## Background
Hobby photographers want to carry a camera drone in a shoulder bag and be flying a minute after they stop walking. We want a foldable GPS camera quadcopter for them. It holds its position by satellite, films, and warns of obstacles. The maker moulds plastic consumer goods and assembles them by hand.

## Goals
- Hover for 28 minutes on one charge, drawing 34 W from a 7.4 V battery.
- Take-off mass 277 g, complete.
- Film in 4K, from level to straight down, with the view steered from the ground and rotor buzz kept out of the picture.
- Find obstacles in every horizontal direction out to 15 m.
- Unfold and fold by hand. Arms stay in place at full thrust and in the bag.
- Battery and obstacle finder come off without tools.

## Constraints
- 80,000 a year; works cost about 45 euros.
- Folded, with everything fitted, it measures at most 160 × 85 × 100 mm (length, width, height), to fit a bag pocket.
- On flat ground the level camera stays at least 5 mm clear.
- A crooked landing may put the whole weight on one foot.
- A short circuit in the lamps or the obstacle finder must not stop the rotors.
- The battery charges through a USB-C socket. Video is stored on a microSD card, 11 × 15 mm, that the user can reach. Control is by 2.4 GHz radio, live video by 5 GHz.
- Dry weather only.
- The moulds don't reliably fill edges thinner than 0.5 mm. The assembly line has screwdrivers, soldering irons and simple fixtures, but no precision adjustment.

## Design

**What hovering costs**

Endurance sets the rotors. At 277 g the thrust is 2.72 N. Four rotors of 154 mm diameter sweep 0.0745 m², so the ideal hover power is 2.72^1.5 / √(2 × 1.225 × 0.0745) = 10.5 W. Small blades, motors and controllers return about a third of what they draw; with some 3 W for the electronics that comes close to the 34 W. With 100 mm rotors the same sum passes 50 W, so I keep the large ones and let the blades fold.

Two 2.2 Ah pouch cells hold 2 × 3.7 × 2.2 = 16.3 Wh, or 28.7 minutes at 34 W down to empty. Cells of 3 Ah would add about 25 g. Mass is my tightest number, so I stay with 2.2 Ah.

**Four long arms beside a narrow waist**

Rotors this size need arms of 96 mm in front and 99 mm behind. If all four fold in one plane, each side of the 42.4 mm waist carries a 10 mm arm next to a 20.6 mm motor cup: 103.6 mm, too wide for the pocket. So I stack them. The front arms fold back at z 42.7 to 56.3, counted from the leg tips, and the beams of the rear arms fold forward at z 13.6 to 27.2. The lower rotors lie in the space between. Each arm then needs only one vertical hinge. Open, at 115° and 132°, neighbouring rotor axes are at least 189 mm apart, which leaves about 35 mm between the discs.

The high front arms need long legs, 40.7 mm plus a 2 mm pad. The rear arms need only stub feet, which end level with the leg tips. If they were 2.3 mm shorter, the folded aircraft would rest on its belly feet and lean forward, which would leave the camera about 4.2 mm.

**Holding an arm with one spring**

At an estimated 500 gf of static thrust in all, each rotor lifts 1.23 N, which is 0.122 N m at the rear hinge. A slack hinge would let the arm flap, so a coil spring in the knuckle presses the arm up against a flange on the hinge pin. The spring has 0.8 mm wire, a 4.6 mm mean diameter and two coils, so about 20.8 N/mm. Compressed by 1.25 mm it gives 26 N. On the flange's 4.8 mm radius the spring alone holds 0.125 N m.

The same spring pushes an acetal cam into notches of the hull. Both notches lie 4° past their stops, so the arm stays pressed against the stop, folded and open. I estimate the detent at 0.13 N m; the motor's reaction is 0.015 N m rated and 0.04 at peak.

The arms are PC-ABS channels, open below for the wires. A cover cemented into each channel closes it to a box, because the long front leg twists its arm when it lands sideways.

**Rotors**

I buy 1504 outrunners, 2100 KV and 25 W; hovering takes 8 to 9 W each. Peak torque of 0.04 N m needs 0.04 / 0.00455 = 8.8 A, so the board has four 10 A bridges. Unloaded they reach 2100 × 7.4 = 15,500 rpm, where I estimate a blade's pull at up to 120 N. That doesn't go through plastic threads: each blade swings on a steel shoulder screw tightened metal on metal against the bell. The blades are glass-filled nylon, gated at the eye so that the fibres lie along them. Both edges are 0.5 mm because the moulds don't reliably fill thinner ones, and that costs some efficiency. The trailing edges are drawn in by up to 2.1 mm, at some cost in thrust: with the full width the folded blades would measure 88.7 mm across, 3.7 mm too much for the pocket.

**A camera that only nods**

A three-axis gimbal would hold the horizon too, but it adds two driven axes with their bearings and wiring to a machine short of both grams and euros. I tilt the camera about one axis with a 2 g servo and hang its yoke on four silicone dampers against the buzz. Even if 15 g sat 5 mm off the axis, the load would be 0.0007 N m; the servo gives 0.01 rated. The price is that the picture rolls with the aircraft.

**Looking all round without a slip ring**

The laser ranging module reaches 20 m. Turning it endlessly would take a slip ring, so it sweeps 182° each way and its wires twist in the hollow neck. The second servo's potentiometer reads only 300°. A 21-tooth pinion on a 17-tooth wheel turns 364° of head travel into 364 × 17/21 = 295°, so the bearing is known at power-up. The head turns about a vertical axis and lifts nothing; of the servo's 0.01 N m about 0.006 should reach it, against friction and wire drag. The servo sits 45 mm ahead of the compass. The module snaps onto the shell and lets go when its sides are pinched.

**Current, heat and wires**

One six-layer board over the battery carries flight control and motor bridges. The pack plugs in with three blades a pole, good for 24 A lasting and 40 A for two seconds; four motors at peak take 35 A. The controller limits the lasting current to 20 A, which suits 10 C cells. The processors have their own 3.3 V regulator straight from the battery. Lamps and laser socket hang on 5 V behind resettable fuses.

The video module's 2 W goes through a gap pad into an aluminium sheet above the belly's slots. Three motor wires and two lamp wires run in each arm, round the inside of the knuckle and out through a window that always faces the hull, so folding moves them little.

**Making and joining it**

At 80,000 a year steel moulds pay for nearly every plastic piece. Shells are ABS, 1.35 mm thick, with draft; most other walls are 1.1 mm. The battery case is flame-retardant ABS, with 2.7 mm for the cells to swell into foam. Its lid is cemented on like the arm covers: an ultrasonic weld would need a machine that the line doesn't have, and a ridge too fine for the moulds. The hinge pins are metal injection moulded, pads and foam are die-cut, the heat sheet is stamped. Motors, servos, cells and radio, GPS and camera modules are bought. The head's two gears have tips of about 0.3 mm, and the ridges of the acetal cams narrow to about the same, so a gear moulder makes both to my drawing.

The arms are put together first, each with its motor, pin, spring and cam. They go onto the open hull, where each hinge is closed by its own screw. Then come the deck, the soldered motor wires and the plugged leads, and the upper shell goes on with six screws from below. Front legs, video module and belly cover follow. An arm can be replaced alone, though its motor wires must be unsoldered. The battery slides out of the tail after its latch is lifted; it stands 5 mm proud, to be gripped.

**Check against the brief**

- Mass 277 g: missed. My sum of the pieces is about 304 g, to be confirmed on scales. 27 g must come off, which by my estimate also brings the power back to about 34 W, to be measured with the narrower blades; how thin shells and arms may get has to be worked out.
- 34 W: missed. Scaled by (304/277)^1.5 it is about 39 W, at 7.4 V as asked.
- 28 minutes: missed. 16.3 Wh / 39 W is 25 minutes to empty; with a reserve I expect about 20. At 277 g it is 28.7 to empty, still without a reserve: would the buyer take 25 g more for 3 Ah cells, and about 102 mm of folded height, since the pair is 6.5 mm thicker?
- Folded size: met in width and height, not yet in length. The outer blades, laid 3° inward, pivot 37 mm from the middle and reach 5.3 mm further out, so the width is 2 × 42.3 = 84.6 mm. The height is 95.7 mm. The length is 160 mm with nothing to spare for moulding tolerance, so the nose or the front arms must get shorter by that much, still to be worked out.
- 4K: the bought camera module is rated for it; the recording is to be tested. Level to straight down: met, 90° of tilt. Steering from the ground: receiver and tilt servo share the flight board; to be tried out. Freedom from buzz: to be tested.
- Obstacles all round: met by travel. To 15 m: the module is rated for 20 m; to be tested in sunlight. It sweeps, so it doesn't see every direction at once.
- Arms at full thrust: missed. 0.125 N m against 0.122 is almost no margin. The spring must press harder, by an amount to be worked out from measured thrust; folding gets stiffer. In the bag the detent holds them, also to be tested. The model below doesn't have the stronger spring, the lighter shells and arms, the shorter length or larger cells yet, and can't be released before these are settled.
- Folding by hand, battery and finder off without tools: met, if the rear arms fold first and open last, clear of the front legs.
- Camera clearance: met as drawn, with the arms open or folded. All four feet end level, the tilt axis lies 20.1 mm above them and the camera reaches 14.1 mm below it, which leaves 6 mm; how much of that the dampers' sag takes is to be measured.
- Whole weight on one foot: not shown. 304 g is 2.98 N, which at about 0.1 m puts 0.30 N m on the hinge. The spring holds 0.125, so the knuckle tips onto its ledge. Whether pin, screw and ledge bear that must be calculated before release, then tested.
- Short circuits: the supplies are separated as asked; to be tested.
- USB-C, microSD from the belly's side, 2.4 and 5 GHz: met.
- Dry weather: met; vents and motors are unsealed.
- Mould limit: met. The blades keep to 0.5 mm at both edges, and the finer tips of the gears and cams are left to the gear moulder. Line limits: met, the battery's lid is cemented in a simple fixture; nothing is shimmed or adjusted in assembly.
- Flying within a minute, held by satellite: the GPS and compass module is fitted; unfolding and the first fix are to be timed, the hold to be flown.
- Volume: the moulded pieces suit 80,000 a year; whether hand assembly keeps up isn't shown, and its hours per aircraft have to be worked out.
- Works cost: not costed, so the 45 euros stay open until every piece and the assembly are priced, before release. The single camera axis, the sweeping head and moulded pins serve it.

design.py (build123d, millimetres) builds the pieces and their assembly, and ends with product, the parts list, where each made piece names the folder of its shop programs. Part 1 of 3:

FILE: design.py
"""Folding GPS camera quadcopter, folded. The nose points to -x, the left side to -y."""
import functools
import math

from build123d import *

# ---- mouldings and screws
WALL, HULL_WALL = 1.1, 1.35
DRAFT, SHUT_OFF = 1, 3  # the second on the edges of openings, where steel shuts on steel
SLIP = 0.1  # play a side where a lip or plate drops into a moulding
SCREW_PILOT, SCREW_CLEAR, SCREW_WELL, SCREW_BOSS, SCREW_TOWER = 1.35, 2.0, 3.5, 3.8, 5.5  # thread-forming screw 1.7 x 5
SMALL_PILOT, SMALL_CLEAR, SMALL_BOSS = 1.1, 1.7, 3.2  # thread-forming screw 1.4 x 4
SIDES = (-1, 1)

# ---- fuselage
NOSE_X, NOSE_SEAM_X, TAIL_X = -80, -63.5, 70
SEAM_Z, REAR_SEAM_Z = 51, 25.1
SEAM_SLOPE_X = (25.5, 36)  # where the seam leaves SEAM_Z and reaches REAR_SEAM_Z
SHELL_LUGS_X, HULL_LUG_X, SEAM_LUG = (6, 22), 38, (1.3, 2, 2.2)  # they keep the seam flush under a gripping hand: width, depth, height past the seam
SLOT_X, SLOT_TOP = (-42, -13), 54.2  # the slot of each front arm
FLOOR_Z, CHIN_TOP = 13, 45.1
FLANK_Y, REAR_Y = 19.4, 21.45  # half widths at the floor
# x, half width at the seam; crown height, crease y and z, top of the side, fullness; underside height, foot of the side, fullness
SECTIONS = [
    (-82, 28.6, 54.2, 19, 53.7, 51.6, 0.75, 45.7, 49.6, 0.7),
    (-71, 31.2, 57.2, 21.5, 56.4, 52.1, 0.75, 45.45, 49, 0.7),
    (-63.5, 32.5, 59.1, 23, 58, 52.6, 0.75, 45.3, 48.6, 0.7),
    (-52, 34.4, 61.8, 24.5, 60, 54.3, 0.75, 43.8, 47.6, 0.7),
    (-39.5, 36.3, 63.8, 26, 61.6, 55.7, 0.75, 42.3, 46.2, 0.75),
    (-29, 37.3, 64.8, 27, 62.5, 56.6, 0.75, 40, 44.4, 0.8),
    (-24, 36.5, 65.1, 26.5, 62.7, 57, 0.72, 39.2, 43.6, 0.8),
    (-20, 33.2, 65.25, 24.5, 63, 57.6, 0.65, 38.6, 42.6, 0.7),
    (-15.5, 27.8, 65.4, 20.5, 63.6, 58.4, 0.55, 38, 41.4, 0.55),
    (-9, 23.4, 65.55, 16, 64.2, 59.2, 0.5, 36.9, 40.2, 0.4),
    (0, 21.2, 65.7, 13.5, 64.6, 59.2, 0.45, 34.8, 38.4, 0.3),
    (12, 21.2, 65.8, 13, 64.6, 59, 0.45, 33, 36.6, 0.3),
    (32, 21.2, 65.2, 13, 64, 58.6, 0.45, 31, 34.6, 0.3),
    (52, 21.2, 63.8, 13, 62.6, 58.1, 0.45, 31, 34.6, 0.3),
    (72, 21.2, 61.5, 13, 60.3, 57.4, 0.45, 31, 34.6, 0.3),
]
KEEL_PROFILE = [(-79, 42.5), (-61.8, 39.6, 60), (-45.7, 35.3, 40), (-33.6, 29.4, 25), (-25.5, 22.9, 6), (-20.9, FLOOR_Z), (60, FLOOR_Z), (60, 62), (-79, 62)]
KEEL_PLAN = [(-75.2, -16.6, 2), (-70.5, -FLANK_Y, 6), (44, -FLANK_Y), (44, FLANK_Y), (-70.5, FLANK_Y, 6), (-75.2, 16.6, 2)]
TAIL_PLAN = [(-90, -60), (51, -60), (TAIL_X, -17.4), (TAIL_X, 17.4), (51, 60), (-90, 60)]
VENT_X, VENT_COUNT, VENT_PITCH, VENT_SIZE = -48, 11, 3.3, (6.5, 1.8)
PANEL_DEPTH, TAIL_PANEL, SHOULDER_LINE = 0.4, [(38, -7, 1.5), (74, -10.5), (74, 10.5), (38, 7, 1.5)], [(33, 10.5), (24, 22), (24.7, 22), (33.7, 10.5)]  # sunk into the shell's top
CHIN_FLUTES, CHIN_PITCH = 9, 3
STOP_TOWER = (-37.4, 30.6)  # beside a front hinge: it backs the stop of the opened arm
SHELL_SCREWS = [(-57.5, 26, SEAM_Z), (-29.6, 15.9, SEAM_Z), (63.7, 24.4, REAR_SEAM_Z)]  # x, y and the height at which the bosses meet
NOSE_SCREW = (-72.4, 14.9, 45.45)
BELLY_SCREWS, BELLY_SEAT_Z = [(x, s * y) for x, y in ((-14.2, 9), (33.5, 6)) for s in SIDES], 9.7
BELLY_FOOT, BELLY_FIN = (-10.8, 14.2, 4.6, 1.1), (50.9, 13.5, 13.5, 2.2)  # x, y, size, height of the sole
LAMP_Y, LAMP_Z, LAMP_D, LAMP_FLANGE_D, LAMP_X = 25, 51, 7.6, 8.2, -77.8  # headlights
FASCIA_T, LAMP_DEPTH = 1.2, 2.9

# ---- arms: u runs from the hinge to the motor, heights count from the underside of the knuckle
HINGE_Y, ARM_W, KNUCKLE_H, CUP_R = 32, 10, 8, 10.3
FRONT = dict(x=-26.5, z=45.3, heading=0, length=96.2, opens=115, knuckle=6.8, ridge=11, cup_top=4.7, seat=1, cover_screw=15.5,
             back=[(14, 8), (28, 11), (76.5, 11), (80.5, 4.7)], under=[(21, 0), (24, -2.6)])
REAR = dict(x=55.5, z=16.6, heading=180, length=99.2, opens=132, knuckle=6.1, ridge=10.6, cup_top=3.8, seat=0.1, cover_screw=20,
            back=[(13, 8), (25.5, 10.6), (78.5, 10.6), (82.5, 3.8)], under=[(11, 0), (16, -3), (83, -3, 3), (87.5, -6.7, 3)])
COVER_T, COVER_START, COVER_SCREW_V, COVER_SINK = 1, 6.35, -2.1, 1
COVER_SEAM = 0.08  # cemented all round, the cover closes the channel to a box against twisting
COVER_RESTS = (28, 39.5, 65)  # ribs that back the cover against a gripping hand
LENS_U, LENS_L, LENS_W, LENS_H, LENS_TOP = 52.2, 20, 5.2, 2.8, COVER_T + 1.2
LEG_U, LEG_TIP_U, LEG_L, PAD_T = 5, 4.1, 40.7, 2
STUB_U, STUB_D, STUB_L = 3.3, 7.2, 7.9  # its pad ends level with the legs' pads
SLEEVE, SLEEVE_V, SLEEVE_Z = (3.2, 4, 6), 1.85, 3.9  # strain relief, glued between the screw boss and the wall
WIRE_WAY_R, WIRE_WAY_TOP, WIRE_EXIT = (3.76, 5.15), 5.6, 124  # round the inside of the knuckle, to a window at that angle from the beam, which faces the hull in every position

# ---- hinges: a hollow flanged pin is screwed to the hull's ledge; a spring in the knuckle presses the arm up against the flange and a cam down into the ledge
PIN_D, PIN_PLAY, PIN_TOP = 3.4, 0.08, 10.1
PIN_SEAT, PIN_FLATS, PIN_BORE, PIN_FLOOR = 1.3, 2.8, 1.75, 1
FLANGE_D, FLANGE_T = 9.6, 0.8
HINGE_SCREW, HINGE_NUT = (1.6, 14), (3.2, 1.3)  # ISO 7045 M1.6 x 14 and ISO 4032 M1.6
LEDGE_GAP = 0.15  # between knuckle and ledge
NUT_SEAT = -LEDGE_GAP - PIN_SEAT - PIN_FLOOR
CAM_D, CAM_H, CAM_KEY, CAM_KEY_H, CAM_REACH, CAM_LIFT, CAM_SPARE = 5.5, 1.4, 2.5, 3, (2.2, 4.4), 0.6, 0.25
CAM_CREST, CAM_RAMP, NOTCH_LEAD = 3.5, 12, 4  # degrees about the pin; both notches lie past their stops, so a flank of about 40 degrees keeps the arm pressed there
CAM_Z = CAM_LIFT * NOTCH_LEAD / CAM_RAMP - LEDGE_GAP  # the cam's underside with the arm at a stop
SPRING_D, SPRING_WIRE, SPRING_FITTED, SPRING_FREE, SPRING_COILS = 5.4, 0.8, 4.75, 6, 2  # 26 N fitted; greased, a detent holds 0.13 N m
SPRING_TOP, CAM_TRAVEL = CAM_Z + CAM_H + SPRING_FITTED, CAM_LIFT + CAM_SPARE - LEDGE_GAP - CAM_Z

# ---- rotors
BELL_D, BELL_FOOT, MOTOR_H, MOTOR_BASE, SHAFT_D = 18.6, 4.4, 12.5, 3.5, 2
MOTOR_PCD, MOTOR_SCREW, MOTOR_GRIP, MOTOR_SHORT_GRIP = 12, 1.6, 3.6, 2.6  # 4 x M1.6 on PCD 12
MOTOR_HOLE = MOTOR_PCD / 2 * math.cos(math.radians(45))
INNER_HOLES, OUTER_HOLES = [[(u * MOTOR_HOLE, s * MOTOR_HOLE) for s in SIDES] for u in SIDES]
PIVOT_R, HUB_T, EYE_D, EYE_Z, TOE_IN = 5, 0.9, 8.6, (1, 4.75), 3
SHOULDER_D, SHOULDER_L, SHOULDER_THREAD = 4, 4.85, 3.2  # of the blade screws, which are tightened steel on metal against the bell
# radius from the pivot; leading and trailing edge, across and high; thickness
BLADE = [(2.6, 2.5, -2.5, 2.85, 2.85, 2.5), (7, 3.4, -3.8, 4.1, 1.9, 2), (13, 5.4, -5.9, 5.6, 1.4, 1.5), (20, 6.4, -6.3, 6.1, 1.4, 1.3), (32, 6.2, -6.9, 5.4, 1.1, 1.2),
         (46, 5.2, -6.6, 4.4, 1.5, 1.1), (60, 3.6, -4.8, 4.2, 2.7, 1.05), (68, 1.8, -3.5, 4.6, 3.8, 1), (72, -0.4, -2.6, 4.7, 4.45, 0.95)]
BLADE_NOSE, BLADE_TAIL = 0.5, 0.5  # the mould parts in the rounded leading edge and in the trailing edge; both have the least land that it fills

# ---- camera: sizes count from the tilt axis
TILT_X, TILT_Z = -64.2, 20.1
CAMERA_R, CAMERA_Y, CAMERA_CHIN_Y = 14.1, 13.5, 11.8
CAMERA_FACE = [(-12.3, 14.5), (-14.6, -2), (-13.7, -14.5)]  # arc of the front, x and z
CAMERA_SCREWS = [(-6.3, -7.6), (8, 7.4)]  # y, z
LENS_Z, LENS_D, SENSOR_X, LENS_HOLDER = 6.4, 7, -5.2, 9
FLEX_Y, FLEX_T = -2.9, 0.2  # the camera's flat flex, 19 ways at 0.3, 6 wide
JOURNAL_D, JOURNAL_Y = 6, 10.4
SERVO, SERVO_AXIS, SERVO_TOP, SPLINE_D, SPLINE_FLATS, SPLINE_TOP = (8.2, 13, 15.6), 4, 9.8, 3.6, 2.8, 13.4
YOKE_Y, CHEEK_Y, YOKE_OUT, YOKE_R, CAP_D = 14.3, 17, 21.2, 9.3, 12.4
YOKE_SCREWS = [(17.7, -4), (18.5, 13.5)]  # x, z
PLATE_Z, PLATE_T, TENON_X, TENON_L = 45, 1.2, -54, 8  # damper plate
DAMPERS, DAMPER_H, DAMPER_NECK = [(x, s * 5.5) for x in (-69.4, -40.6) for s in SIDES], 4, 3
WELL_TOP = PLATE_Z + PLATE_T + DAMPER_H
WELL_PLAN = [(-73.6, -10.2, 2), (-63, -10.2, 1), (-63, -17.8, 1), (-41.4, -17.8, 1), (-41.4, -10.2, 1), (-36, -10.2, 2),
             (-36, 10.2, 2), (-41.4, 10.2, 1), (-41.4, 17.8, 1), (-63, 17.8, 1), (-63, 10.2, 1), (-73.6, 10.2, 2)]

# ---- laser module: sizes count from the pan axis and the plinth's seat
PAN_X, SEAT_Z = -8, 64.3
PLINTH_L, PLINTH_W, PLINTH_H, STEP_L, STEP_W, STEP_H = 34.4, 24, 11.2, 24, 18, 14.3
HOOK_L, HOOK_BARB, PINCH_L = 9, 0.4, 22  # the length over which the wall is free to bend in
HEAD_X, HEAD_W, HEAD_H, HEAD_Z, HEAD_R = (-10.1, 11.9), 22, 14.8, 23.4, 3.4
BEZEL_L, BEZEL_PROUD = 4.6, 0.55
NECK_D, NECK_FLATS, NECK_BORE = 5.2, 4.2, 2.2
GEAR_MODULE, WHEEL_TEETH, PINION_TEETH, GEAR_Z, GEAR_T = 0.5, 17, 21, 6.4, 2.2  # a whole turn of the head takes less than the 300 degrees that the servo's potentiometer reads
GEAR_DISTANCE, PINION_BEARING = GEAR_MODULE * (WHEEL_TEETH + PINION_TEETH) / 2, 203.5  # the servo stands ahead of the neck, away from the compass
PINION_AT = (GEAR_DISTANCE * math.cos(math.radians(PINION_BEARING)), GEAR_DISTANCE * math.sin(math.radians(PINION_BEARING)))
PAN_RANGE, PAN_LUG, PAN_LUG_R = 182, 16, (3.2, 4.4)  # a lug on the pinion, so many degrees to each side, ends the head's travel at a post of the plinth
PAN_SERVO_Z, BASE_T = GEAR_Z - JOURNAL_Y + 0.1, 1.2
PAN_SERVO_FOOT = PAN_SERVO_Z + SERVO_TOP - SERVO[1]  # it hangs below the seat, in a well of the shell
PINION_WEB = 0.9
PINION_SCREW_Z = PAN_SERVO_Z + SPLINE_TOP + PINION_WEB
BASE_SCREWS, PLUG_X, PLUG_SIZE = [(3, s * 6.6) for s in SIDES], 10, (3, 10)

# ---- battery and boards
PACK_X, PACK_Y, PACK_Z, PACK_WALL = (-12, TAIL_X + 5), 16.4, (FLOOR_Z + HULL_WALL + 0.05, 40), 1.1  # it stands out of the tail, to be pinched
PACK_LEAD_IN, PULL_LEDGE = 0.7, (1.4, 1.4)  # ledge: width, height
CELL, CELL_X, BED_Z, BED_T = (70, 30, 9), 32.6, 17.7, 0.5
CELL_Z, CUSHION = BED_Z + BED_T, (60, 24, 3)  # the lid leaves the cells 2.7 to swell into the foam: 15 %
GUARD_X, CONTACT_Z, CONTACT_Y, USB_Y = -6.4, 25.1, 5.5, -8
CONTACT, CONTACT_BLADES, CONTACT_PITCH, PLUG_DEPTH = (14, 6), 6, 2, 7.2  # the battery plug: width and height; three blades a pole
LATCH_X, LATCH_W, LATCH_T, LATCH_BARB, BARB_X = (42, 72), 12, 2.2, 1.2, 59.4
LATCH_STOP_Z, LATCH_SWING = 18.1, 5  # the lid stops the bent tongue short of the cells, with the barb 0.3 clear of its catch
GRIP_X, GRIP_RIBS, GRIP_PITCH = 63.3, 5, 1.9
BAY_Y, DECK_Z, BULKHEAD_X = PACK_Y + 0.3, PACK_Z[1] + 0.2, PACK_X[0] - 0.3
TRAY_SCREWS = [(-22.5, s * 15.6) for s in SIDES]
RAIL_T, RAIL_H, GUSSET_L = 1.25, 4, 16  # the tray's side rails, and the gussets by which they brace the bulkhead against the push and pull of the battery's contacts
BOARD_X, BOARD_Z, BOARD_L, BOARD_W, BOARD_T = 25, DECK_Z + WALL + 3, 78, 35, 1.2
BOARD_NOSE = 6.4  # it reaches so much further forward, over the battery plug
BOARD_HOLES, BOARD_HOLE_D = [(u * 35.5, v * 14) for u in SIDES for v in SIDES], 2.2
BUTTON_X, BUTTON_D, BUTTON_TOP, SWITCH_H, SWITCH_TRAVEL, PLUNGER_D = 50, 7, 63.9, 5, 0.25, 3.5
BUTTON_FLANGE, BUTTON_FREE = 1.8, 0.45  # the button rests on the switch with so much room over its flange that the shell never holds it pressed
GPS_X, GPS_Z, GPS_SCREWS = 28, 57.6, [(u * 13, 0) for u in SIDES]
RECEIVER = (-51, 13.2, WELL_TOP + HULL_WALL)
MOTOR_PADS_X, MOTOR_PAD_PITCH, MOTOR_PADS_Y, SUPPLY_PADS = 20, 8.2, 15.5, [(-43.1, 4.5 + s * 3) for s in SIDES]  # on the board
SOCKETS = {"front left lamp": (-6, -14), "left headlight": (0, -14), "rear left lamp": (6, -14), "front right lamp": (-6, 14), "right headlight": (0, 14), "rear right lamp": (6, 14),
           "receiver": (-20.2, 3.6), "servo": (-11.6, 3.6), "laser": (-20.2, -3.6), "video": (-11.6, -3.6), "gps": (35, 0)}
VIDEO_X, VIDEO_Z, VIDEO_SCREWS, FLOW_X = 9, 9.8, [(-14.5, 11), (14.5, -11)], 20.5
SHIELD, SPREADER_X, SPREADER_W, SPREADER_T, HEAT_PAD = (22, 17, 1.2), (-3, 58), 33, 0.5, (20, 15, 0.6)  # the pad leads the video module's 2 W into the spreader under the hull's floor
AERIAL_X, AERIAL_GAP, AERIAL_D, AERIAL_FEED_Y = 10.7, 5.6, 0.8, 3
CARD_X, CARD_L, CARD_Z, CARD_W, CARD_MOUTH_Y = -4.6, 15.7, (8.4, 10.2), 11, -17.2  # microSD, 11 x 15; pushed home, it ends flush with the belly's side
LAMP_BOARD_T, ARM_LAMP_SIZE, LAMP_LEAD_U = 0.8, (16, 7.2), 6


# ================================================================ sketch and feature helpers
def lean(height, angle=DRAFT):
    return abs(height) * math.tan(math.radians(angle))


def rect(x0, x1, y0, y1, r=0):
    return [(x0, y0, r), (x1, y0, r), (x1, y1, r), (x0, y1, r)]


def centred(x, y, length, width, r=0):
    return rect(x - length / 2, x + length / 2, y - width / 2, y + width / 2, r)


def sided(corners, side):
    return [(c[0], side * c[1], *c[2:]) for c in corners]


def both(x, y):
    return [(x, s * y) for s in SIDES]


def outline(corners, grow=0):
    """Sketch of a polygon whose corners (x, y, radius) may be rounded, offset outward by grow."""
    points = [Vector(*c[:2]) for c in corners]
    turn = math.copysign(1, sum(a.cross(b).Z for a, b in zip(points, points[1:] + points[:1])))
    runs = []
    for k, corner in enumerate(corners):
        come, go = (points[k] - points[k - 1]).normalized(), (points[(k + 1) % len(points)] - points[k]).normalized()
        n0, n1 = (Vector(d.Y, -d.X) * turn for d in (come, go))
        tip = points[k] + (n0 + n1) * (grow / (1 + n0.dot(n1)))
        if len(corner) < 3 or not corner[2]:
            runs.append([tip])
            continue
        r = max(corner[2] + grow * math.copysign(1, turn * come.cross(go).Z), 0.15)
        half = math.acos(come.dot(go)) / 2
        runs.append([tip - come * r * math.tan(half), tip + (go - come).normalized() * r * (1 / math.cos(half) - 1), tip + go * r * math.tan(half)])
    edges = []
    for run, after in zip(runs, runs[1:] + runs[:1]):
        edges += [Edge.make_three_point_arc(*run)] if len(run) == 3 else []
        edges += [Edge.make_line(run[-1], after[0])] if (run[-1] - after[0]).length > 1e-6 else []
    return Face(Wire(edges))


def stack(corners, levels, on=Plane.XY, mode=Mode.ADD):
    """Ruled loft of an outline through levels (height, offset), or (height, offset, other corners)."""
    loft([on.offset(h) * outline(other[0] if other else corners, grow) for h, grow, *other in levels], ruled=True, mode=mode)


def drafted(corners, wide, narrow, grow=0, on=Plane.XY, mode=Mode.ADD, angle=DRAFT):
    """An outline at height wide that leans in toward height narrow."""
    stack(corners, [(wide, grow), (narrow, grow - lean(narrow - wide, angle))], on, mode)


def prism(corners, start, end, grow=0, on=Plane.XY, mode=Mode.ADD):
    extrude(on.offset(start) * outline(corners, grow), end - start, dir=on.z_dir, mode=mode)


def across(profile, grow=0, mode=Mode.ADD):
    """A side profile (x, z), extruded right across."""
    prism(profile, -60, 60, grow, Plane.XZ, mode)


def turned(profile, spots=((0, 0),), on=Plane.XY, mode=Mode.ADD):
    """A profile (radius, height), revolved about the plane's normal at each spot."""
    solid = Solid.revolve(Plane.XZ * outline(profile), 360, Axis.Z)
    add([solid.moved(on.location * Pos(*spot)) for spot in spots], mode=mode)


def post(spots, d, root, tip, on=Plane.XY, mode=Mode.ADD, angle=DRAFT):
    """Round bosses (or core pins, if subtracted) of diameter d at the tip, with draft toward the root."""
    turned([(0, root), (d / 2 + lean(tip - root, angle), root), (d / 2, tip), (0, tip)], spots, on, mode)


def bore(spots, d, start, end, on=Plane.XY):
    post(spots, d, start, end, on, Mode.SUBTRACT, 0)


def screw_well(spots, mouth, floor, on=Plane.XY, mode=Mode.ADD):
    """Counterbore down to the floor that a screw's head bears on, and the clearance hole beyond it."""
    r, beyond = SCREW_WELL / 2, floor + math.copysign(2, floor - mouth)
    turned([(0, mouth), (r + lean(floor - mouth, 0.55), mouth), (r, floor), (SCREW_CLEAR / 2, floor), (SCREW_CLEAR / 2, beyond), (0, beyond)], spots, on, mode)


def between(rows, x):
    """The row of a table at x, on curves through its rows that never overshoot them."""
    rates = [[(v - u) / (b[0] - a[0]) for u, v in zip(a, b)] for a, b in zip(rows, rows[1:])]
    slopes = [rates[0], *([2 * p * q / (p + q) if p * q > 0 else 0 for p, q in zip(a, b)] for a, b in zip(rates, rates[1:])), rates[-1]]
    k = min(max(sum(r[0] <= x for r in rows) - 1, 0), len(rows) - 2)
    h = rows[k + 1][0] - rows[k][0]
    t = (x - rows[k][0]) / h
    return [(1 + 2 * t) * (1 - t) ** 2 * a + t * (1 - t) ** 2 * h * p + t * t * (3 - 2 * t) * b + t * t * (t - 1) * h * q for a, b, p, q in zip(rows[k], rows[k + 1], slopes[k], slopes[k + 1])]


def steps(start, end, count):
    return [start + (end - start) * k / count for k in range(count + 1)]


def mirrored(shape, about=Plane.XZ):
    with BuildPart() as other:
        mirror(shape, about=about)
    return other.part


# ================================================================ fuselage skin
def section(x, inset, top=None, bottom=None):
    """The fuselage's section at x. With top or bottom, the side runs on to that height and is closed flat there."""
    _, w, crown, crease_y, crease_z, side_top, full, under, side_foot, full_under = between(SECTIONS, x)
    steep = math.hypot(1, (between(SECTIONS, x + 1)[1] - between(SECTIONS, x - 1)[1]) / 2)
    w -= inset * steep
    at = lambda y, z: Vector(x, y, z)
    flip = lambda p: Vector(p.X, -p.Y, p.Z)
    blend = lambda a, b, corner, f: [a, (a + b) * (0.5 * (1 - f)) + corner * f, b]
    if top:
        high = at(w + lean(top - SEAM_Z) * steep, top)
        roof, runs = [flip(high), high], []
    else:
        crease, high = at(crease_y - 0.25 * inset * steep, crease_z - 1.02 * inset), at(w - lean(side_top - SEAM_Z) * steep, side_top - 0.35 * inset)
        roof, runs = [flip(crease), at(0, 2 * (crown - 1.02 * inset) - crease.Z), crease], [blend(crease, high, at(high.Y, crease.Z), full)]
    if bottom:
        low = at(w + lean(SEAM_Z - bottom) * steep, bottom)
        runs += [[high, low]]
    else:
        low, chine = at(w - lean(SEAM_Z - side_foot) * steep, side_foot + 0.35 * inset), at(FLANK_Y - 1.5 - inset, under + 1.02 * inset)
        runs += [[high, low], blend(low, chine, at(low.Y, chine.Z), full_under)]
    end = runs[-1][-1]
    runs = [roof, *runs, [end, flip(end)], *([flip(p) for p in run[::-1]] for run in runs[::-1])]
    return Wire([Edge.make_line(*run) if len(run) == 2 else Edge.make_bezier(*run) for run in runs])


def fairing(side, inset):
    """The hollow wing over a rear hinge."""
    foot = [(38.2, 18), (38.5, 21.9), (51.6, 38, 5), (59.6, 38, 4), (67.2, 29.6, 2), (67.2, 18)]
    crest = [(40.2, 18), (40.3, 20.9), (42, 22.5, 1.5), (63, 22.5, 1.5), (65.3, 21.2, 1.2), (65.4, 18)]
    foot, crest = ([(x, y - 3 * inset * (y == 18), *r) for x, y, *r in c] for c in (foot, crest))
    stack(sided(foot, side), [(23 - inset, lean(2) - inset), (27.1 - 0.7 * inset, -lean(2) - inset), (34 - 0.9 * inset, -inset, sided(crest, side))])


@functools.cache
def upper_skin(inset=0):
    with BuildPart() as skin:
        add(Solid.make_loft([section(x, inset, bottom=22 - 2 * inset) for x in steps(-66, 72, 46)]))
        stack(TAIL_PLAN, [(15, lean(10) - inset), (42, -lean(17) - inset), (70, -5.5 - inset)], mode=Mode.INTERSECT)
        for side in SIDES:
            fairing(side, inset)
    return skin.part


@functools.cache
def lower_skin(inset=0):
    top = 57 + inset
    flare = lambda x: [(x - 7, -18.9), (x + 0.5, -REAR_Y), (67.9, -REAR_Y), (69.8, -17.3), (69.8, 17.3), (67.9, REAR_Y), (x + 0.5, REAR_Y), (x - 7, 18.9)]
    run = (SEAM_SLOPE_X[1] - SEAM_SLOPE_X[0]) / (SEAM_Z - REAR_SEAM_Z)
    seam_x = lambda z: SEAM_SLOPE_X[0] + run * (SEAM_Z - z)
    with BuildPart() as skin:
        drafted(KEEL_PLAN, 54 + inset, 10, lean(41) - inset)
        across(KEEL_PROFILE, -inset, Mode.INTERSECT)
        stack(None, [(FLOOR_Z + inset, -inset, flare(seam_x(FLOOR_Z + inset))), (55 + inset, lean(42) - inset, flare(seam_x(55 + inset)))])
        add(Solid.make_loft([section(x, inset, top=top) for x in steps(-64.5 - inset, 35, 34)]))
    return skin.part


def seam_line():
    """Where the shells meet, from the top of the slope to the tail, as (x, z)."""
    return [(SEAM_SLOPE_X[0], SEAM_Z), (SEAM_SLOPE_X[1], REAR_SEAM_Z), (140, REAR_SEAM_Z)]


BELOW_SHELL = [(-140, -40), (-140, 72), (NOSE_SEAM_X + 0.3, 72), (NOSE_SEAM_X, SEAM_Z), (SLOT_X[0] - 0.1, SEAM_Z), (SLOT_X[0] + 0.1, SLOT_TOP),
               (SLOT_X[1] - 0.1, SLOT_TOP), (SLOT_X[1] + 0.1, SEAM_Z), *seam_line(), (140, -40)]
LEDGE_Z = FRONT["z"] - LEDGE_GAP
SILL_Z = 46.4  # the slot's floor ahead of the stop, where the ledge would end in a feather edge
ABOVE_HULL = [(-140, 110), (-140, CHIN_TOP), (NOSE_SEAM_X, CHIN_TOP), (NOSE_SEAM_X + 0.3, SEAM_Z), (SLOT_X[0] - 0.1, SEAM_Z), (SLOT_X[0] + 0.2, SILL_Z), (-35.7, SILL_Z), (-35.6, LEDGE_Z),
              (SLOT_X[1] - 0.2, LEDGE_Z), (SLOT_X[1] + 0.1, SEAM_Z), *seam_line(), (140, 110)]
SLOT_WALL = [(SLOT_X[0] - 1.9, 38), (SLOT_X[0] - 1.9, STOP_TOWER[1] - 0.85), (STOP_TOWER[0], STOP_TOWER[1] - 0.85), (STOP_TOWER[0], STOP_TOWER[1] + 0.85),
             (SLOT_X[0] - 0.2, STOP_TOWER[1] + 0.85), (SLOT_X[0] - 0.2, 38)]  # closes the slot ahead of the knuckle
HINGE_RIB = [(x + s * 0.85, y) for x, y, s in ((*SHELL_SCREWS[1][:2], -1), (*SHELL_SCREWS[1][:2], 1), (FRONT["x"], HINGE_Y, 1), (FRONT["x"], HINGE_Y, -1))]  # from a front pin to the inner screw
STOP_RIB = [(x, y + s * 0.85) for x, y, s in ((*STOP_TOWER, 1), (*STOP_TOWER, -1), (FRONT["x"], HINGE_Y, -1), (FRONT["x"], HINGE_Y, 1))]  # and to the tower beside it
SEAT_PLAN = centred(PAN_X, 0, PLINTH_L + 0.4, PLINTH_W + 0.4, 2.2)


def arm_side(arm, u, v):
    """A point of the opened right arm in plan: u along it, v toward the stop."""
    way = math.radians(arm["opens"] if arm is FRONT else 180 - arm["opens"])
    v *= 1 if arm is FRONT else -1
    return (arm["x"] + u * math.cos(way) - v * math.sin(way), HINGE_Y + u * math.sin(way) + v * math.cos(way))


def rear_pocket(side, grow=0, mode=Mode.ADD):
    """The room in the hull's bracket in which a rear knuckle swings; two of its walls are the stops."""
    x, half, floor, top = REAR["x"], ARM_W / 2 + 0.02, REAR["z"] - LEDGE_GAP - grow, REAR_SEAM_Z + 1
    plan = lambda flare: sided([(40, HINGE_Y - half - flare), (x - 8.8, HINGE_Y - half - flare), (x - 8.8, 17.5), (x + 5, 17.5), (x + 5, 27), (x + 6.4, 29.3), arm_side(REAR, 4, half),
                                arm_side(REAR, 5.9, half), arm_side(REAR, 6.4, half + flare), arm_side(REAR, 22, half + flare), (40, 46)], side)
    stack(None, [(floor, grow, plan(0)), (top, grow + lean(top - floor), plan(lean(top - floor, SHUT_OFF - DRAFT)))], mode=mode)


def hull_mouth(grow=0):
    """The lower half of the battery's opening in the tail."""
    floor = FLOOR_Z + HULL_WALL - grow
    stack(rect(66.5, 76, -BAY_Y, BAY_Y), [(floor, grow), (27, grow + lean(27 - floor, SHUT_OFF))])


def sill_lead_in(grow=0):
    sill = FLOOR_Z + HULL_WALL
    prism([(TAIL_X - 1.6, sill + 0.1), (TAIL_X + 0.4, sill - 0.8), (TAIL_X + 0.4, sill + 0.1)], -BAY_Y + 0.05 - grow, BAY_Y - 0.05 + grow, grow, Plane.XZ)


def shell_mouth(grow=0):
    """Its upper half; the lintel holds the tray down."""
    top = DECK_Z + WALL + grow
    stack(rect(66.5, 76, -BAY_Y, BAY_Y), [(24, grow + lean(top - 24, SHUT_OFF)), (top, grow)])


def seam_lug(x, wall, root, seam, side):
    """A rib inside one shell's wall that runs on past the seam, with a lead-in, and backs the rim of the other shell."""
    (width, depth, height), way, face = SEAM_LUG, math.copysign(1, seam - root), wall - SLIP
    plan = lambda y: sided(rect(x - width / 2, x + width / 2, face - depth, y), side)
    drafted(plan(wall + HULL_WALL), root, seam - way * 0.05, lean(seam - root, 0.6), angle=0.6)
    stack(None, [(seam - way * 0.05, 0, plan(face)), (seam + way * (height - 0.8), -lean(height - 0.8), plan(face)), (seam + way * height, -lean(height), plan(face - 0.6))])


def servo_pocket(x=0):
    """Plan of the pan servo's case."""
    return centred(x + PINION_AT[0], PINION_AT[1] + SERVO[2] / 2 - SERVO_AXIS, SERVO[0], SERVO[2], 0.6)


def servo_well(grow=0, mode=Mode.ADD):
    """Takes the foot of the laser module."""
    drafted(servo_pocket(PAN_X), SEAT_Z + (-0.5 if grow else 0.1), SEAT_Z + PAN_SERVO_FOOT - BASE_T - 0.2 - grow, BASE_T + 0.4 + grow, mode=mode)


def flatted(d, flats, start, end, on=Plane.XY, mode=Mode.ADD):
    """A round with two flats."""
    extrude(on.offset(start) * (Face(Wire.make_circle(d / 2)) & Face.make_rect(d + 1, flats)), end - start, dir=on.z_dir, mode=mode)


def hexagon(x, y, flats):
    r = flats / math.sqrt(3)
    return [(x + r * math.cos(k * math.pi / 3), y + r * math.sin(k * math.pi / 3)) for k in range(6)]


def cam_ridges(on, reach, past=0):
    """Two opposite ridges below a plane. Their flanks are ruled by radial lines, so that cam and notch touch along a line; past runs them on above the plane."""
    crest, foot = (math.tan(math.radians(a)) for a in (CAM_CREST, CAM_CREST + CAM_RAMP * (1 + past / CAM_LIFT)))
    for angle in (0, 180):
        stack(None, [(r, 0, [(-r * crest, -CAM_LIFT), (r * crest, -CAM_LIFT), (r * foot, past), (-r * foot, past)]) for r in reach], Plane(on * Rot(0, 0, angle) * Plane.YZ.location))


def hinge_seat(arm, side):
    """What is cut from a ledge: the notches for folded and open, the keyed socket of the pin with its lead-in, and the pocket that grips the nut."""
    at, way, r = Pos(arm["x"], side * HINGE_Y, arm["z"] - LEDGE_GAP), side * (1 if arm is FRONT else -1), PIN_D / 2 + 0.02
    for angle in (-NOTCH_LEAD, arm["opens"] + NOTCH_LEAD):
        cam_ridges(at * Rot(0, 0, way * angle), (r + 0.15, CAM_REACH[1] + 0.15), 0.1)
    flatted(2 * r, PIN_FLATS + 0.04, -PIN_SEAT, 0.1, Plane(at))
    turned([(0, -3), (PIN_BORE / 2, -3), (PIN_BORE / 2, -0.5), (r + 0.3, -0.3), (r + 0.35, 0.1), (0, 0.1)], on=Plane(at))
    seat = NUT_SEAT + LEDGE_GAP
    stack(hexagon(0, 0, HINGE_NUT[0] - 0.04), [(seat, 0), (seat - 1, 0.01), (seat - 1.4, 0.25), (seat - 4, 0.35)], Plane(at))


def pin_socket(arm):
    """The shell's sockets, which steady the tops of two pins and cover their screws."""
    r, mouth, top = (PIN_D + PIN_PLAY) / 2, arm["z"] + SOCKET_Z, arm["z"] + PIN_TOP
    turned([(0, mouth - 0.1), (r + 0.45, mouth - 0.1), (r, mouth + 0.35), (r, top + 1), (r - 0.55, top + 1.65), (0, top + 1.65)], both(arm["x"], HINGE_Y))


FRONT_PINS, REAR_PINS = both(FRONT["x"], HINGE_Y), both(REAR["x"], HINGE_Y)
SOCKET_Z = REAR_SEAM_Z - REAR["z"]  # where the shell's sockets begin, above a knuckle's underside


def make_upper_shell():
    gps, front_z = [(GPS_X + x, y) for x, y in GPS_SCREWS], FRONT["z"] + SOCKET_Z
    with BuildPart() as bosses:
        post(FRONT_PINS, 6.2, 66, front_z)
        post(REAR_PINS, 6.2, 34, REAR_SEAM_Z)
        for side in SIDES:
            drafted(sided(rect(FRONT["x"] - 2, FRONT["x"] + 2, HINGE_Y + 1, 40), side), 66, SLOT_TOP + 0.3)
            drafted(sided(rect(REAR["x"] - 2, REAR["x"] + 2, HINGE_Y + 1, 40), side), 34, REAR_SEAM_Z + 0.2)
            drafted(sided(SLOT_WALL, side), 65, SEAM_Z + 0.05, angle=0.6)
            drafted(sided(HINGE_RIB, side), 65, 56.2, angle=0.6)
            drafted(sided(STOP_RIB, side), 65, SLOT_TOP + 0.5, angle=0.6)
            for x in SHELL_LUGS_X:
                seam_lug(x, between(SECTIONS, x)[1] - HULL_WALL, 65, SEAM_Z, side)
        for x, y, z in SHELL_SCREWS:
            post(both(x, y), SCREW_BOSS, z + 15, z, angle=0.55)
        post(both(*STOP_TOWER), SCREW_BOSS, 66, SEAM_Z + 0.05, angle=0.55)
        post(gps, SCREW_BOSS, 66, GPS_Z + 1)
        post([(BUTTON_X, 0)], BUTTON_D + 5.6, 66, BUTTON_TOP - 6)
        drafted(SEAT_PLAN, 67, SEAT_Z - HULL_WALL, HULL_WALL)
        drafted(centred(PAN_X + PLUG_X, 0, *PLUG_SIZE), SEAT_Z - 0.5, SEAT_Z - 4, 1.6)
        servo_well(HULL_WALL)
        add(upper_skin(HULL_WALL / 2), mode=Mode.INTERSECT)
        stack(SEAT_PLAN, [(SEAT_Z - 0.6, 1.05), (64.9, 1), (65.3, 0.6)])  # low bead round the laser module
    with BuildPart() as seat:  # of the laser module, with slots for its hooks and room for its servo, screws and plug
        stack(SEAT_PLAN, [(SEAT_Z, 0), (67, lean(3))])
        drafted(centred(PAN_X + PLINTH_L / 2, 0, 1.7, 5), 67, SEAT_Z)  # clears the plinth's gate
        servo_well()
        for side in SIDES:
            prism(sided(centred(PAN_X, PLINTH_W / 2 - 0.95, HOOK_L + 0.6, 2.1), side), SEAT_Z - 2, SEAT_Z + 0.1)
        post([(PAN_X + x, y) for x, y in BASE_SCREWS], 3.1, SEAT_Z - 2, SEAT_Z + 1, angle=0)
        drafted(centred(PAN_X + PLUG_X, 0, *PLUG_SIZE), SEAT_Z - 5, SEAT_Z + 1, 0.1, angle=0.6)
    with BuildPart() as openings:
        shell_mouth()
        pin_socket(FRONT)
        pin_socket(REAR)
        post(both(*STOP_TOWER), 1.5, SEAM_Z - 1, SEAM_Z + 6)
        for x, y, z in SHELL_SCREWS:
            post(both(x, y), SCREW_PILOT, z - 1, z + 4.5, angle=0)
        post(gps, SCREW_PILOT, GPS_Z, GPS_Z + 5.6, angle=0)
        r, z = BUTTON_D / 2 + 0.15, BUTTON_TOP
        turned([(0, z - 7), (r + 1.2, z - 7), (r + 1.1, z - BUTTON_FLANGE + BUTTON_FREE), (r + 0.3, z - BUTTON_FLANGE + BUTTON_FREE), (r, z - BUTTON_FLANGE + BUTTON_FREE + 0.3), (r, z + 2), (0, z + 2)],
               [(BUTTON_X, 0)])
        with BuildSketch(Plane.XY.offset(57)):
            with Locations((VENT_X, 0)):
                with GridLocations(1, VENT_PITCH, 1, VENT_COUNT):
                    RectangleRounded(*VENT_SIZE, 0.5)
        extrude(amount=9)
    with BuildPart() as panels:  # the trough round the vents, the panel of the power button and a line over each shoulder
        ends = (VENT_COUNT - 1) * VENT_PITCH / 2 + VENT_SIZE[1]
        trough = [(VENT_X + u * (VENT_SIZE[0] / 2 + 0.7), v * (ends + 1.2 + 1.2 * u), 0.8) for u, v in ((-1, -1), (1, -1), (1, 1), (-1, 1))]
        for plan in (trough, TAIL_PANEL, *(sided(SHOULDER_LINE, side) for side in SIDES)):
            drafted(plan, 67, 59.6, 0.1)
        add(upper_skin(PANEL_DEPTH), mode=Mode.SUBTRACT)
    with BuildPart() as shell:
        add(upper_skin())
        add(upper_skin(HULL_WALL), mode=Mode.SUBTRACT)
        across(BELOW_SHELL, mode=Mode.SUBTRACT)
        add(bosses.part)
        add([seat.part, openings.part], mode=Mode.SUBTRACT)
        add(panels.part, mode=Mode.SUBTRACT)
    return shell.part


def rear_bracket():
    x = REAR["x"]
    return [(x - 10.6, 20.8), (x - 10.6, 27.2), (x - 3.9, 38, 5), (x + 4.1, 38, 4), (67.2, 29.6, 2), (67.2, 20.8)]


def make_lower_hull():
    half = ARM_W / 2 + 0.02
    videos = [(VIDEO_X + x, y) for x, y in VIDEO_SCREWS]
    with BuildPart() as bosses:
        post(FRONT_PINS, 10.4, 37, LEDGE_Z)
        for x, y, z in (*SHELL_SCREWS[:2], (*STOP_TOWER, SEAM_Z), NOSE_SCREW):
            post(both(x, y), SCREW_WELL + 2 * HULL_WALL, 22, z, angle=0.6)
        post(TRAY_SCREWS, SCREW_BOSS, 12, DECK_Z, angle=0.6)
        for side in SIDES:
            x, y = TRAY_SCREWS[1]
            drafted(sided(rect(x - 0.95, x + 0.95, y, 19.6), side), 12, DECK_Z - 2, angle=0.6)
            # stops of the front arm, folded and open; the open one grows out of its tower and also backs the shell's boss
            stack(sided(rect(FRONT["x"] + 8.6, FRONT["x"] + 10.4, 24.4, HINGE_Y - half), side), [(36, lean(9.3)), (FRONT["z"] + 6, -lean(6))])
            drafted(sided(SLOT_WALL, side), 38, SEAM_Z - 0.05, angle=0.6)
            drafted(sided(HINGE_RIB, side), 36, LEDGE_Z - 0.3, angle=0.6)
            drafted(sided(STOP_RIB, side), 36, LEDGE_Z - 0.3, 1.2, angle=0.6)
            x, y = STOP_TOWER
            stop = [arm_side(FRONT, 5.15, half), arm_side(FRONT, 7.6, half), (-35.8, 36.8), (-35.8, 35.4), (x - 0.9, y + 3.2), (x, y), (x + 3.5, y)]
            stack(sided(stop, side), [(38, lean(7.3)), (FRONT["z"] + KNUCKLE_H, -lean(8))])
            for x in (2, 22, 42):  # battery guides
                drafted(sided(rect(x - 0.8, x + 0.8, BAY_Y - 0.1, 22), side), 12, 21, angle=0.6)
            seam_lug(HULL_LUG_X, REAR_Y + lean(REAR_SEAM_Z - FLOOR_Z) - HULL_WALL, 12, REAR_SEAM_Z, side)
        add(lower_skin(HULL_WALL / 2), mode=Mode.INTERSECT)
        post(BELLY_SCREWS, SCREW_BOSS, FLOOR_Z + 0.5, BELLY_SEAT_Z)
        post(videos, SMALL_BOSS, FLOOR_Z + 0.5, VIDEO_Z + 1)
    with BuildPart() as blocks:
        drafted(WELL_PLAN, 28, WELL_TOP + HULL_WALL, HULL_WALL + lean(22))
        across(KEEL_PROFILE, -HULL_WALL / 2, Mode.INTERSECT)
        for side in SIDES:
            stack(sided(rear_bracket(), side), [(REAR_SEAM_Z, 0), (FLOOR_Z + 0.4, -lean(REAR_SEAM_Z - FLOOR_Z)), (FLOOR_Z - 0.6, -1)])
    with BuildPart() as pockets:
        drafted(WELL_PLAN, 26, WELL_TOP, lean(24))  # well of the camera mount
        post(DAMPERS, DAMPER_NECK + 0.1, WELL_TOP - 1, WELL_TOP + 2, angle=0)
        prism(centred(-51, 0, 12, 14, 2), WELL_TOP - 1, WELL_TOP + 2)
        for side in SIDES:
            rear_pocket(side)
            drafted(sided(rect(48, 59.6, 22.6, 26.2, 1), side), REAR["z"], FLOOR_Z + 0.8)
            drafted(sided(centred(REAR["x"] + 2, 38, 2, 2.4), side), REAR["z"] + 0.5, REAR["z"] - 1.4)  # notch in the bracket's rim
        post(both(*STOP_TOWER), SCREW_BOSS + 0.1, SEAM_Z + 4, LEDGE_Z - 0.6, angle=0.8)  # cores the tower and takes the shell's boss
        post(both(64.3, 29.2), 2, REAR_SEAM_Z + 1, FLOOR_Z + 0.8, angle=0.6)
        for k in range(CHIN_FLUTES):
            drafted(centred(KEEL_PLAN[0][0] - 0.5, (k - (CHIN_FLUTES - 1) / 2) * CHIN_PITCH, 1.6, 1.5), 41, CHIN_TOP - 1.2)
        hull_mouth()
        sill_lead_in()
    with BuildPart() as detents:
        for arm, side in ((a, s) for a in (FRONT, REAR) for s in SIDES):
            hinge_seat(arm, side)
    with BuildPart() as holes:
        # catch of the battery's latch; a window for the belly's cables and air
        for window in (rect(61.8, 76, -LATCH_W / 2 - 1, LATCH_W / 2 + 1), rect(BARB_X - 4, BARB_X + 0.1, -LATCH_W / 2 - 0.4, LATCH_W / 2 + 0.4), rect(-19.4, -11, -6.4, 6.4, 1)):
            prism(window, FLOOR_Z - 1, FLOOR_Z + 1.6)
        post(BELLY_SCREWS, SCREW_PILOT, 9, FLOOR_Z + 1.5, angle=0)
        post(videos, SMALL_PILOT, 10, FLOOR_Z + 1.5, angle=0)
        post(TRAY_SCREWS, SCREW_PILOT, DECK_Z - 8, DECK_Z + 1, angle=0)
        for x, y, z in (*SHELL_SCREWS, NOSE_SCREW):
            screw_well(both(x, y), max(z - 28, FLOOR_Z - 1), z - WALL)
    with BuildPart() as hull:
        add(lower_skin())
        add(lower_skin(HULL_WALL), mode=Mode.SUBTRACT)
        across(ABOVE_HULL, mode=Mode.SUBTRACT)
        add(bosses.part)
        add(blocks.part)
        add(pockets.part, mode=Mode.SUBTRACT)
        add([detents.part, holes.part], mode=Mode.SUBTRACT)
    return hull.part


# ================================================================ nose
def nose_front(back, mode=Mode.SUBTRACT):
    """All that lies ahead of the nose's face, set back by so much."""
    face = lambda x: [(-100, -45), (LAMP_X + back, -45), (LAMP_X + back, -19.2), (x + back, -14.5), (x + back, 14.5), (LAMP_X + back, 19.2), (LAMP_X + back, 45), (-100, 45)]
    stack(None, [(30, 0, face(LAMP_X + 3.5)), (72, 0, face(NOSE_X - 4.05))], mode=mode)


@functools.cache
def nose_skin(inset=0):
    with BuildPart() as skin:
        add(Solid.make_loft([section(x, inset) for x in steps(-82, NOSE_SEAM_X + 4.5, 8)]))
        turned([(0, -81), (5.25 - inset, -81), (5.5 - inset, -60), (0, -60)], [(s * LAMP_Y, LAMP_Z) for s in SIDES], Plane.YZ)
    return skin.part


def well_notch(grow=0, mode=Mode.ADD):
    """Where the nose cap reaches round the hull's camera well."""
    half = lambda x: 12 + lean(x + 82, SHUT_OFF) - lean(6, SHUT_OFF)
    stack(None, [(x, grow, rect(-half(x), half(x), 40, 48 - lean(x + 60))) for x in (-60, -82)], Plane.YZ, mode)
    drafted(rect(-20, 20, 40, 48.3), -60, -64.8 - grow, grow, Plane.YZ, mode, SHUT_OFF)


def make_nose_cap():
    x, y, z = NOSE_SCREW
    with BuildPart() as lugs:
        for side in SIDES:
            drafted(centred(side * y, z + 1.4, 4, 5.6, 0.6), -79, x + 2.2, on=Plane.YZ)
        add(nose_skin(WALL / 2), mode=Mode.INTERSECT)
    seam = lambda x, inset: Face(section(NOSE_SEAM_X, inset)).moved(Pos(x - NOSE_SEAM_X, 0, 0))
    with BuildPart() as lip:  # reaches under the upper shell
        loft([seam(NOSE_SEAM_X - 9.5, 0.5), seam(NOSE_SEAM_X - 0.05, 0.5)])
        add(nose_skin(WALL / 2), mode=Mode.INTERSECT)
        loft([seam(NOSE_SEAM_X - 0.5, HULL_WALL + 0.1), seam(NOSE_SEAM_X + 1.8, HULL_WALL + 0.15)])
        loft([seam(NOSE_SEAM_X - 10, HULL_WALL + WALL + 0.3), seam(NOSE_SEAM_X + 2, HULL_WALL + WALL + 0.1)], mode=Mode.SUBTRACT)
        drafted(rect(-21, 21, 53.5, 62), -75, -60, on=Plane.YZ, mode=Mode.INTERSECT)
    with BuildPart() as cap:
        add(nose_skin())
        add(nose_skin(WALL), mode=Mode.SUBTRACT)
        prism(rect(-40, 40, 40, 65), NOSE_SEAM_X - 0.02, -50, on=Plane.YZ, mode=Mode.SUBTRACT)
        add([lugs.part, lip.part])
        nose_front(FASCIA_T)
        well_notch(mode=Mode.SUBTRACT)
        bore(both(x, y), SCREW_PILOT, z - 1, z + 4.6)
    return cap.part


def make_fascia():
    lamps = [(s * LAMP_Y, LAMP_Z) for s in SIDES]
    with BuildPart() as behind:
        prism(rect(-40, 40, 44.5, 57.5), -85, -55, on=Plane.YZ)
        nose_front(FASCIA_T)
    with BuildPart() as tongues:  # they locate it in the cap
        for side in SIDES:
            drafted(centred(side * 15.5, 52.4, 7, 1.25), -79, -75, on=Plane.YZ)
        nose_front(FASCIA_T / 2)
    with BuildPart() as scoop:  # over the camera
        prism([(-13.5, 44), (13.5, 44), (10.5, 48.4, 1), (-10.5, 48.4, 1)], -85, -75, on=Plane.YZ)
        nose_front(0.2, Mode.INTERSECT)
    with BuildPart() as fascia:
        add(nose_skin())
        add(behind.part, mode=Mode.SUBTRACT)
        prism(rect(-40, 40, 40, 65), -72, -50, on=Plane.YZ, mode=Mode.SUBTRACT)
        nose_front(0)
        add(tongues.part)
        add(scoop.part, mode=Mode.SUBTRACT)
        turned([(0, LAMP_X + 0.5), (LAMP_D / 2 + 1.2, LAMP_X + 0.5), (LAMP_D / 2 + 1.2, LAMP_X), (LAMP_D / 2 + 0.95, LAMP_X - 0.3), (0, LAMP_X - 0.3)], lamps, Plane.YZ)  # rings round the lenses
        turned([(0, -80), (LAMP_D / 2 + 0.45, -80), (LAMP_D / 2 + 0.45, LAMP_X), (LAMP_D / 2 + 0.06, LAMP_X + 0.4), (LAMP_D / 2 + 0.06, -75), (0, -75)], lamps, Plane.YZ, Mode.SUBTRACT)
    return fascia.part


def make_headlight_lens():
    """Its face is at z = 0 and looks down; the LED board lies on its skirt."""
    r = LAMP_D / 2
    with BuildPart() as lens:
        turned([(0, 0), (r - 0.3, 0), (r, 0.3), (r, FASCIA_T), (LAMP_FLANGE_D / 2, FASCIA_T), (LAMP_FLANGE_D / 2 - 0.02, LAMP_DEPTH), (r - 0.85, LAMP_DEPTH), (r - 0.95, 1.2), (0, 1.2)])
        prism(rect(r, 6, -3, 3), 1, 4, mode=Mode.SUBTRACT)  # flat for the gate
    return lens.part


def make_headlight_board():
    with BuildPart() as board:
        with BuildSketch():
            Circle(LAMP_FLANGE_D / 2)
        extrude(amount=LAMP_BOARD_T)
    return board.part

# ================================================================ belly, tray, battery
@functools.cache
def belly_skin(inset=0):
    top = FLOOR_Z + 2 * inset
    bulge = [(-24, 17), (-21, FLOOR_Z + 0.2), (-17.8, 6.5, 0.5), (25.5, 7.4, 20), (39, 12.2), (39, 17)]
    with BuildPart() as skin:
        stack(rect(-26, 42, -FLANK_Y + 0.1, FLANK_Y - 0.1), [(top + 0.01, -inset), (7.9 + 0.3 * inset, -0.5 - inset), (6, -2.2 - inset)])
        across(bulge, -inset, Mode.INTERSECT)
        stack(rect(20, 38.8, -11, 11, 1.5), [(12 + inset, -inset), (7.75 + inset, -0.4 - inset)])
        stack(rect(30, 61.5, -FLANK_Y + 0.2, FLANK_Y - 0.2, 2.5), [(top + 0.02, -inset), (12 + 0.3 * inset, -0.1 - inset), (10.3 + inset, -1.6 - 0.5 * inset)])
    return skin.part


def card_slot(grow=0, mode=Mode.ADD):
    """A scoop for a fingernail, which narrows to a guide for the card."""
    slot = lambda width: rect(CARD_X - width / 2, CARD_X + width / 2, *CARD_Z)
    stack(None, [(-CARD_MOUTH_Y - 0.1, grow, slot(CARD_W + 0.5)), (-CARD_MOUTH_Y + 0.6, grow + 0.02, slot(CARD_W + 0.5)), (FLANK_Y - 0.6, grow + 0.04, slot(CARD_L - 0.7)), (40, grow + 0.4, slot(CARD_L - 0.7))], Plane.XZ, mode)


def make_belly_cover():
    x, y, d, sole = BELLY_FOOT
    fin_x, fin_y, fin_l, fin_sole = BELLY_FIN
    with BuildPart() as cover:
        add(belly_skin())
        drafted(rect(CARD_X - CARD_L / 2, CARD_X + CARD_L / 2, -FLANK_Y + 0.25, -17), CARD_Z[0] + 0.1, 6.8)
        add(belly_skin(WALL), mode=Mode.SUBTRACT)
        prism(rect(-30, 70, -25, 25), FLOOR_Z, 20, mode=Mode.SUBTRACT)
        drafted(rect(CARD_X - CARD_W / 2 - 1.1, CARD_X + CARD_L / 2, -18.4, CARD_MOUTH_Y - 0.15), 7.5, CARD_Z[1] + 1)  # backs the card's guide
        post(both(x, y), d - 0.6, 7.3, sole, angle=3)
        post(both(x, y), d - 2.7, 9, sole + WALL, mode=Mode.SUBTRACT, angle=3)
        for side in SIDES:
            drafted(centred(fin_x, side * fin_y, fin_l + 0.1, 5, 1.8), 10.9, fin_sole, mode=Mode.ADD, angle=4)
            drafted(centred(fin_x, side * fin_y, fin_l + 0.1, 5, 1.8), 12, fin_sole + WALL, -WALL + lean(1.1, 4), mode=Mode.SUBTRACT, angle=4)
        post(BELLY_SCREWS[:2], SCREW_TOWER, 7.2, BELLY_SEAT_Z)
        post(BELLY_SCREWS[2:], SCREW_TOWER, 8.3, BELLY_SEAT_Z)
        screw_well(BELLY_SCREWS, 5, BELLY_SEAT_Z - 1, mode=Mode.SUBTRACT)
        # downward camera; air slots under the video module, two of which pass the aerials, and under the heat spreader
        bore([(FLOW_X, 0)], 5.6, 5, 10)
        with BuildSketch(Plane.XY.offset(5)):
            with Locations(*both(AERIAL_X - 2.35, 8.5)):
                with GridLocations(4.7, 1, 5, 1):
                    RectangleRounded(2.4, 9, 0.8)
            with Locations((fin_x - 1, 0)):
                with GridLocations(3.6, 1, 5, 1):
                    RectangleRounded(1.8, 17, 0.8)
        extrude(amount=7, mode=Mode.SUBTRACT)
        card_slot(mode=Mode.SUBTRACT)
    return cover.part


TRAY_PLAN = rect(BULKHEAD_X - WALL, 69.3, -BAY_Y + 0.15, BAY_Y - 0.15)


def make_tray():
    top = DECK_Z + WALL
    spots = [(BOARD_X + x, y) for x, y in BOARD_HOLES]
    with BuildPart() as tray:
        prism(TRAY_PLAN, DECK_Z, top)
        prism(rect(-25.2, BULKHEAD_X - 0.5, -18.3, 18.3, 2), DECK_Z, top)
        drafted(rect(BULKHEAD_X - 1.4, BULKHEAD_X, -BAY_Y - RAIL_T, BAY_Y + RAIL_T), top - 0.3, CONTACT_Z - 5, angle=0.6)
        for side in SIDES:
            prism(sided(rect(BULKHEAD_X - 2, 66, BAY_Y - 0.5, BAY_Y + RAIL_T + 0.05), side), DECK_Z, top)
            rail = lambda z, end: (z, -lean(top - 0.3 - z, 0.6), sided(rect(BULKHEAD_X - 0.8, end, BAY_Y, BAY_Y + RAIL_T), side))
            stack(None, [rail(top - 0.3, 65.9), rail(DECK_Z - RAIL_H, 65.9)])
            stack(None, [rail(DECK_Z - RAIL_H, BULKHEAD_X + GUSSET_L), rail(CONTACT_Z, BULKHEAD_X + 1)])  # gusset
            drafted(sided(rect(60.5, 65.8, BAY_Y - 0.05, BAY_Y + 1.45), side), top - 0.2, FLOOR_Z + HULL_WALL, angle=0.55)
            cheek = [(-0.7, 1.5), (-0.7, 2.9), (-3.8, 2.9), (-3.8, 0.1), (-2.4, 0.1), (-2.4, 1.5)]  # behind the plug's flange: it takes the push of the battery
            drafted([(BULKHEAD_X + x, CONTACT_Y + side * (CONTACT[0] / 2 + y)) for x, y in cheek], top - 0.3, CONTACT_Z - 4.5, angle=0.6)
        drafted(centred(BULKHEAD_X - 0.7, CONTACT_Y, 1.6, CONTACT[0] + 0.3), CONTACT_Z - 6, CONTACT_Z + CONTACT[1] / 2, mode=Mode.SUBTRACT, angle=0.6)
        post(spots, SCREW_BOSS, top - 0.3, BOARD_Z)
        post(both(BOARD_X, 15), 2, top - 0.3, BOARD_Z)  # under the board's sockets
        prism([(67.9, DECK_Z - 0.05), (69.4, DECK_Z + 0.5), (69.4, DECK_Z - 0.05)], -BAY_Y, BAY_Y, on=Plane.XZ, mode=Mode.SUBTRACT)  # lead-in
        bore(spots, SCREW_PILOT, DECK_Z - 1, BOARD_Z + 1)
        bore(TRAY_SCREWS, SCREW_CLEAR, DECK_Z - 1, top + 1)
        for window in (rect(-27, -16.4, -11, 11, 1.5), rect(-5, 22, -11, 11, 2), rect(26, 54, -11, 11, 2)):
            prism(window, DECK_Z - 0.5, top + 1, mode=Mode.SUBTRACT)
    return tray.part


PACK_PLAN = rect(*PACK_X, -PACK_Y, PACK_Y, 1.6)


def pack_half(rim, face, inset=0, mode=Mode.ADD):
    """The case or the lid from its rim to its face, with a lead-in at the nose; with inset, the room inside."""
    way = math.copysign(1, face - rim)
    face -= way * inset
    shrunk = -inset - lean(face - rim, 0.6)
    nose = rect(PACK_X[0] + PACK_LEAD_IN * (1 - inset / 2), PACK_X[1], -PACK_Y, PACK_Y, 1.6)
    stack(PACK_PLAN, [(rim - way * inset, -inset), (face - way * PACK_LEAD_IN, shrunk + 0.01), (face, shrunk, nose)], mode=mode)


def pack_ports(way, grow=0, mode=Mode.SUBTRACT):
    """Halves of the openings for the contacts and the charging socket."""
    rim = REAR_SEAM_Z
    for y, width, height in ((CONTACT_Y, CONTACT[0] + 0.7, CONTACT[1] + 0.3), (USB_Y, 9.6, 3.6)):
        drafted(centred(PACK_X[0], y, 4, width), rim - way, rim + way * (height / 2 + grow), grow, mode=mode, angle=SHUT_OFF)


def make_battery_case():
    floor, half, (root, tip) = PACK_Z[0] + PACK_WALL, LATCH_W / 2, LATCH_X
    with BuildPart() as case:
        pack_half(REAR_SEAM_Z, PACK_Z[0])
        pack_half(REAR_SEAM_Z, PACK_Z[0], PACK_WALL, Mode.SUBTRACT)
        # ribs under the cells' bed, and across the latch's root
        drafted(rect(-2, root - 1, -0.6, 0.6), floor - 0.3, BED_Z)
        drafted(rect(root - 1.6, root - 0.3, -PACK_Y + 0.6, PACK_Y - 0.6), floor - 0.3, BED_Z)
        for side in SIDES:
            drafted(sided(rect(-2, tip - 4, half + 2, half + 3.2), side), floor - 0.3, BED_Z)
            for x in (GUARD_X - 0.65, GUARD_X + 1.65):  # slot of the protection board
                drafted(sided(rect(x - 0.6, x + 0.6, 13.4, PACK_Y - 0.5), side), floor - 0.3, REAR_SEAM_Z - 2, angle=0.55)
        pack_ports(-1)
        # latch: a tapered tongue of the floor, with a barb and a ribbed grip; about 5 N lift it
        prism([(root - 8, floor - 0.1), (root - 4, PACK_Z[0] + LATCH_T), (root, PACK_Z[0] + LATCH_T), (BARB_X, floor + 0.5), (GRIP_X - 0.5, floor + 0.05), (GRIP_X - 0.4, floor - 0.1)], -half - 0.5, half + 0.5, on=Plane.XZ)
        for slot in (rect(root, tip + 1, half, half + 1), rect(root, tip + 1, -half - 1, -half), rect(tip, tip + 1, -half, half)):
            prism(slot, PACK_Z[0] - 1, floor + 1.5, mode=Mode.SUBTRACT)
        prism([(BARB_X - 4, PACK_Z[0] + 0.1), (BARB_X - 0.6, PACK_Z[0] - LATCH_BARB), (BARB_X, PACK_Z[0] - LATCH_BARB), (BARB_X, PACK_Z[0] + 0.1)], -half + 0.2, half - 0.2, on=Plane.XZ)
        drafted(rect(GRIP_X - 1, tip - 0.1, -half + 0.1, half - 0.1, 0.8), PACK_Z[0] + 0.3, 11)
        drafted(rect(GRIP_X + 0.1, tip - 1.2, -half + 1.2, half - 1.2), floor + 0.1, 12.1, mode=Mode.SUBTRACT)
        prism([(GRIP_X - 0.3, floor + 0.2), (GRIP_X + 2, PACK_Z[0] + 0.2), (tip + 0.5, PACK_Z[0] + 0.2), (tip + 0.5, floor + 0.2)], -half - 0.5, half + 0.5, on=Plane.XZ, mode=Mode.SUBTRACT)
        for k in range(GRIP_RIBS):
            drafted(centred(GRIP_X + k * GRIP_PITCH, 0, 1.15, LATCH_W - 2), 11.2, 9.5)
    return case.part
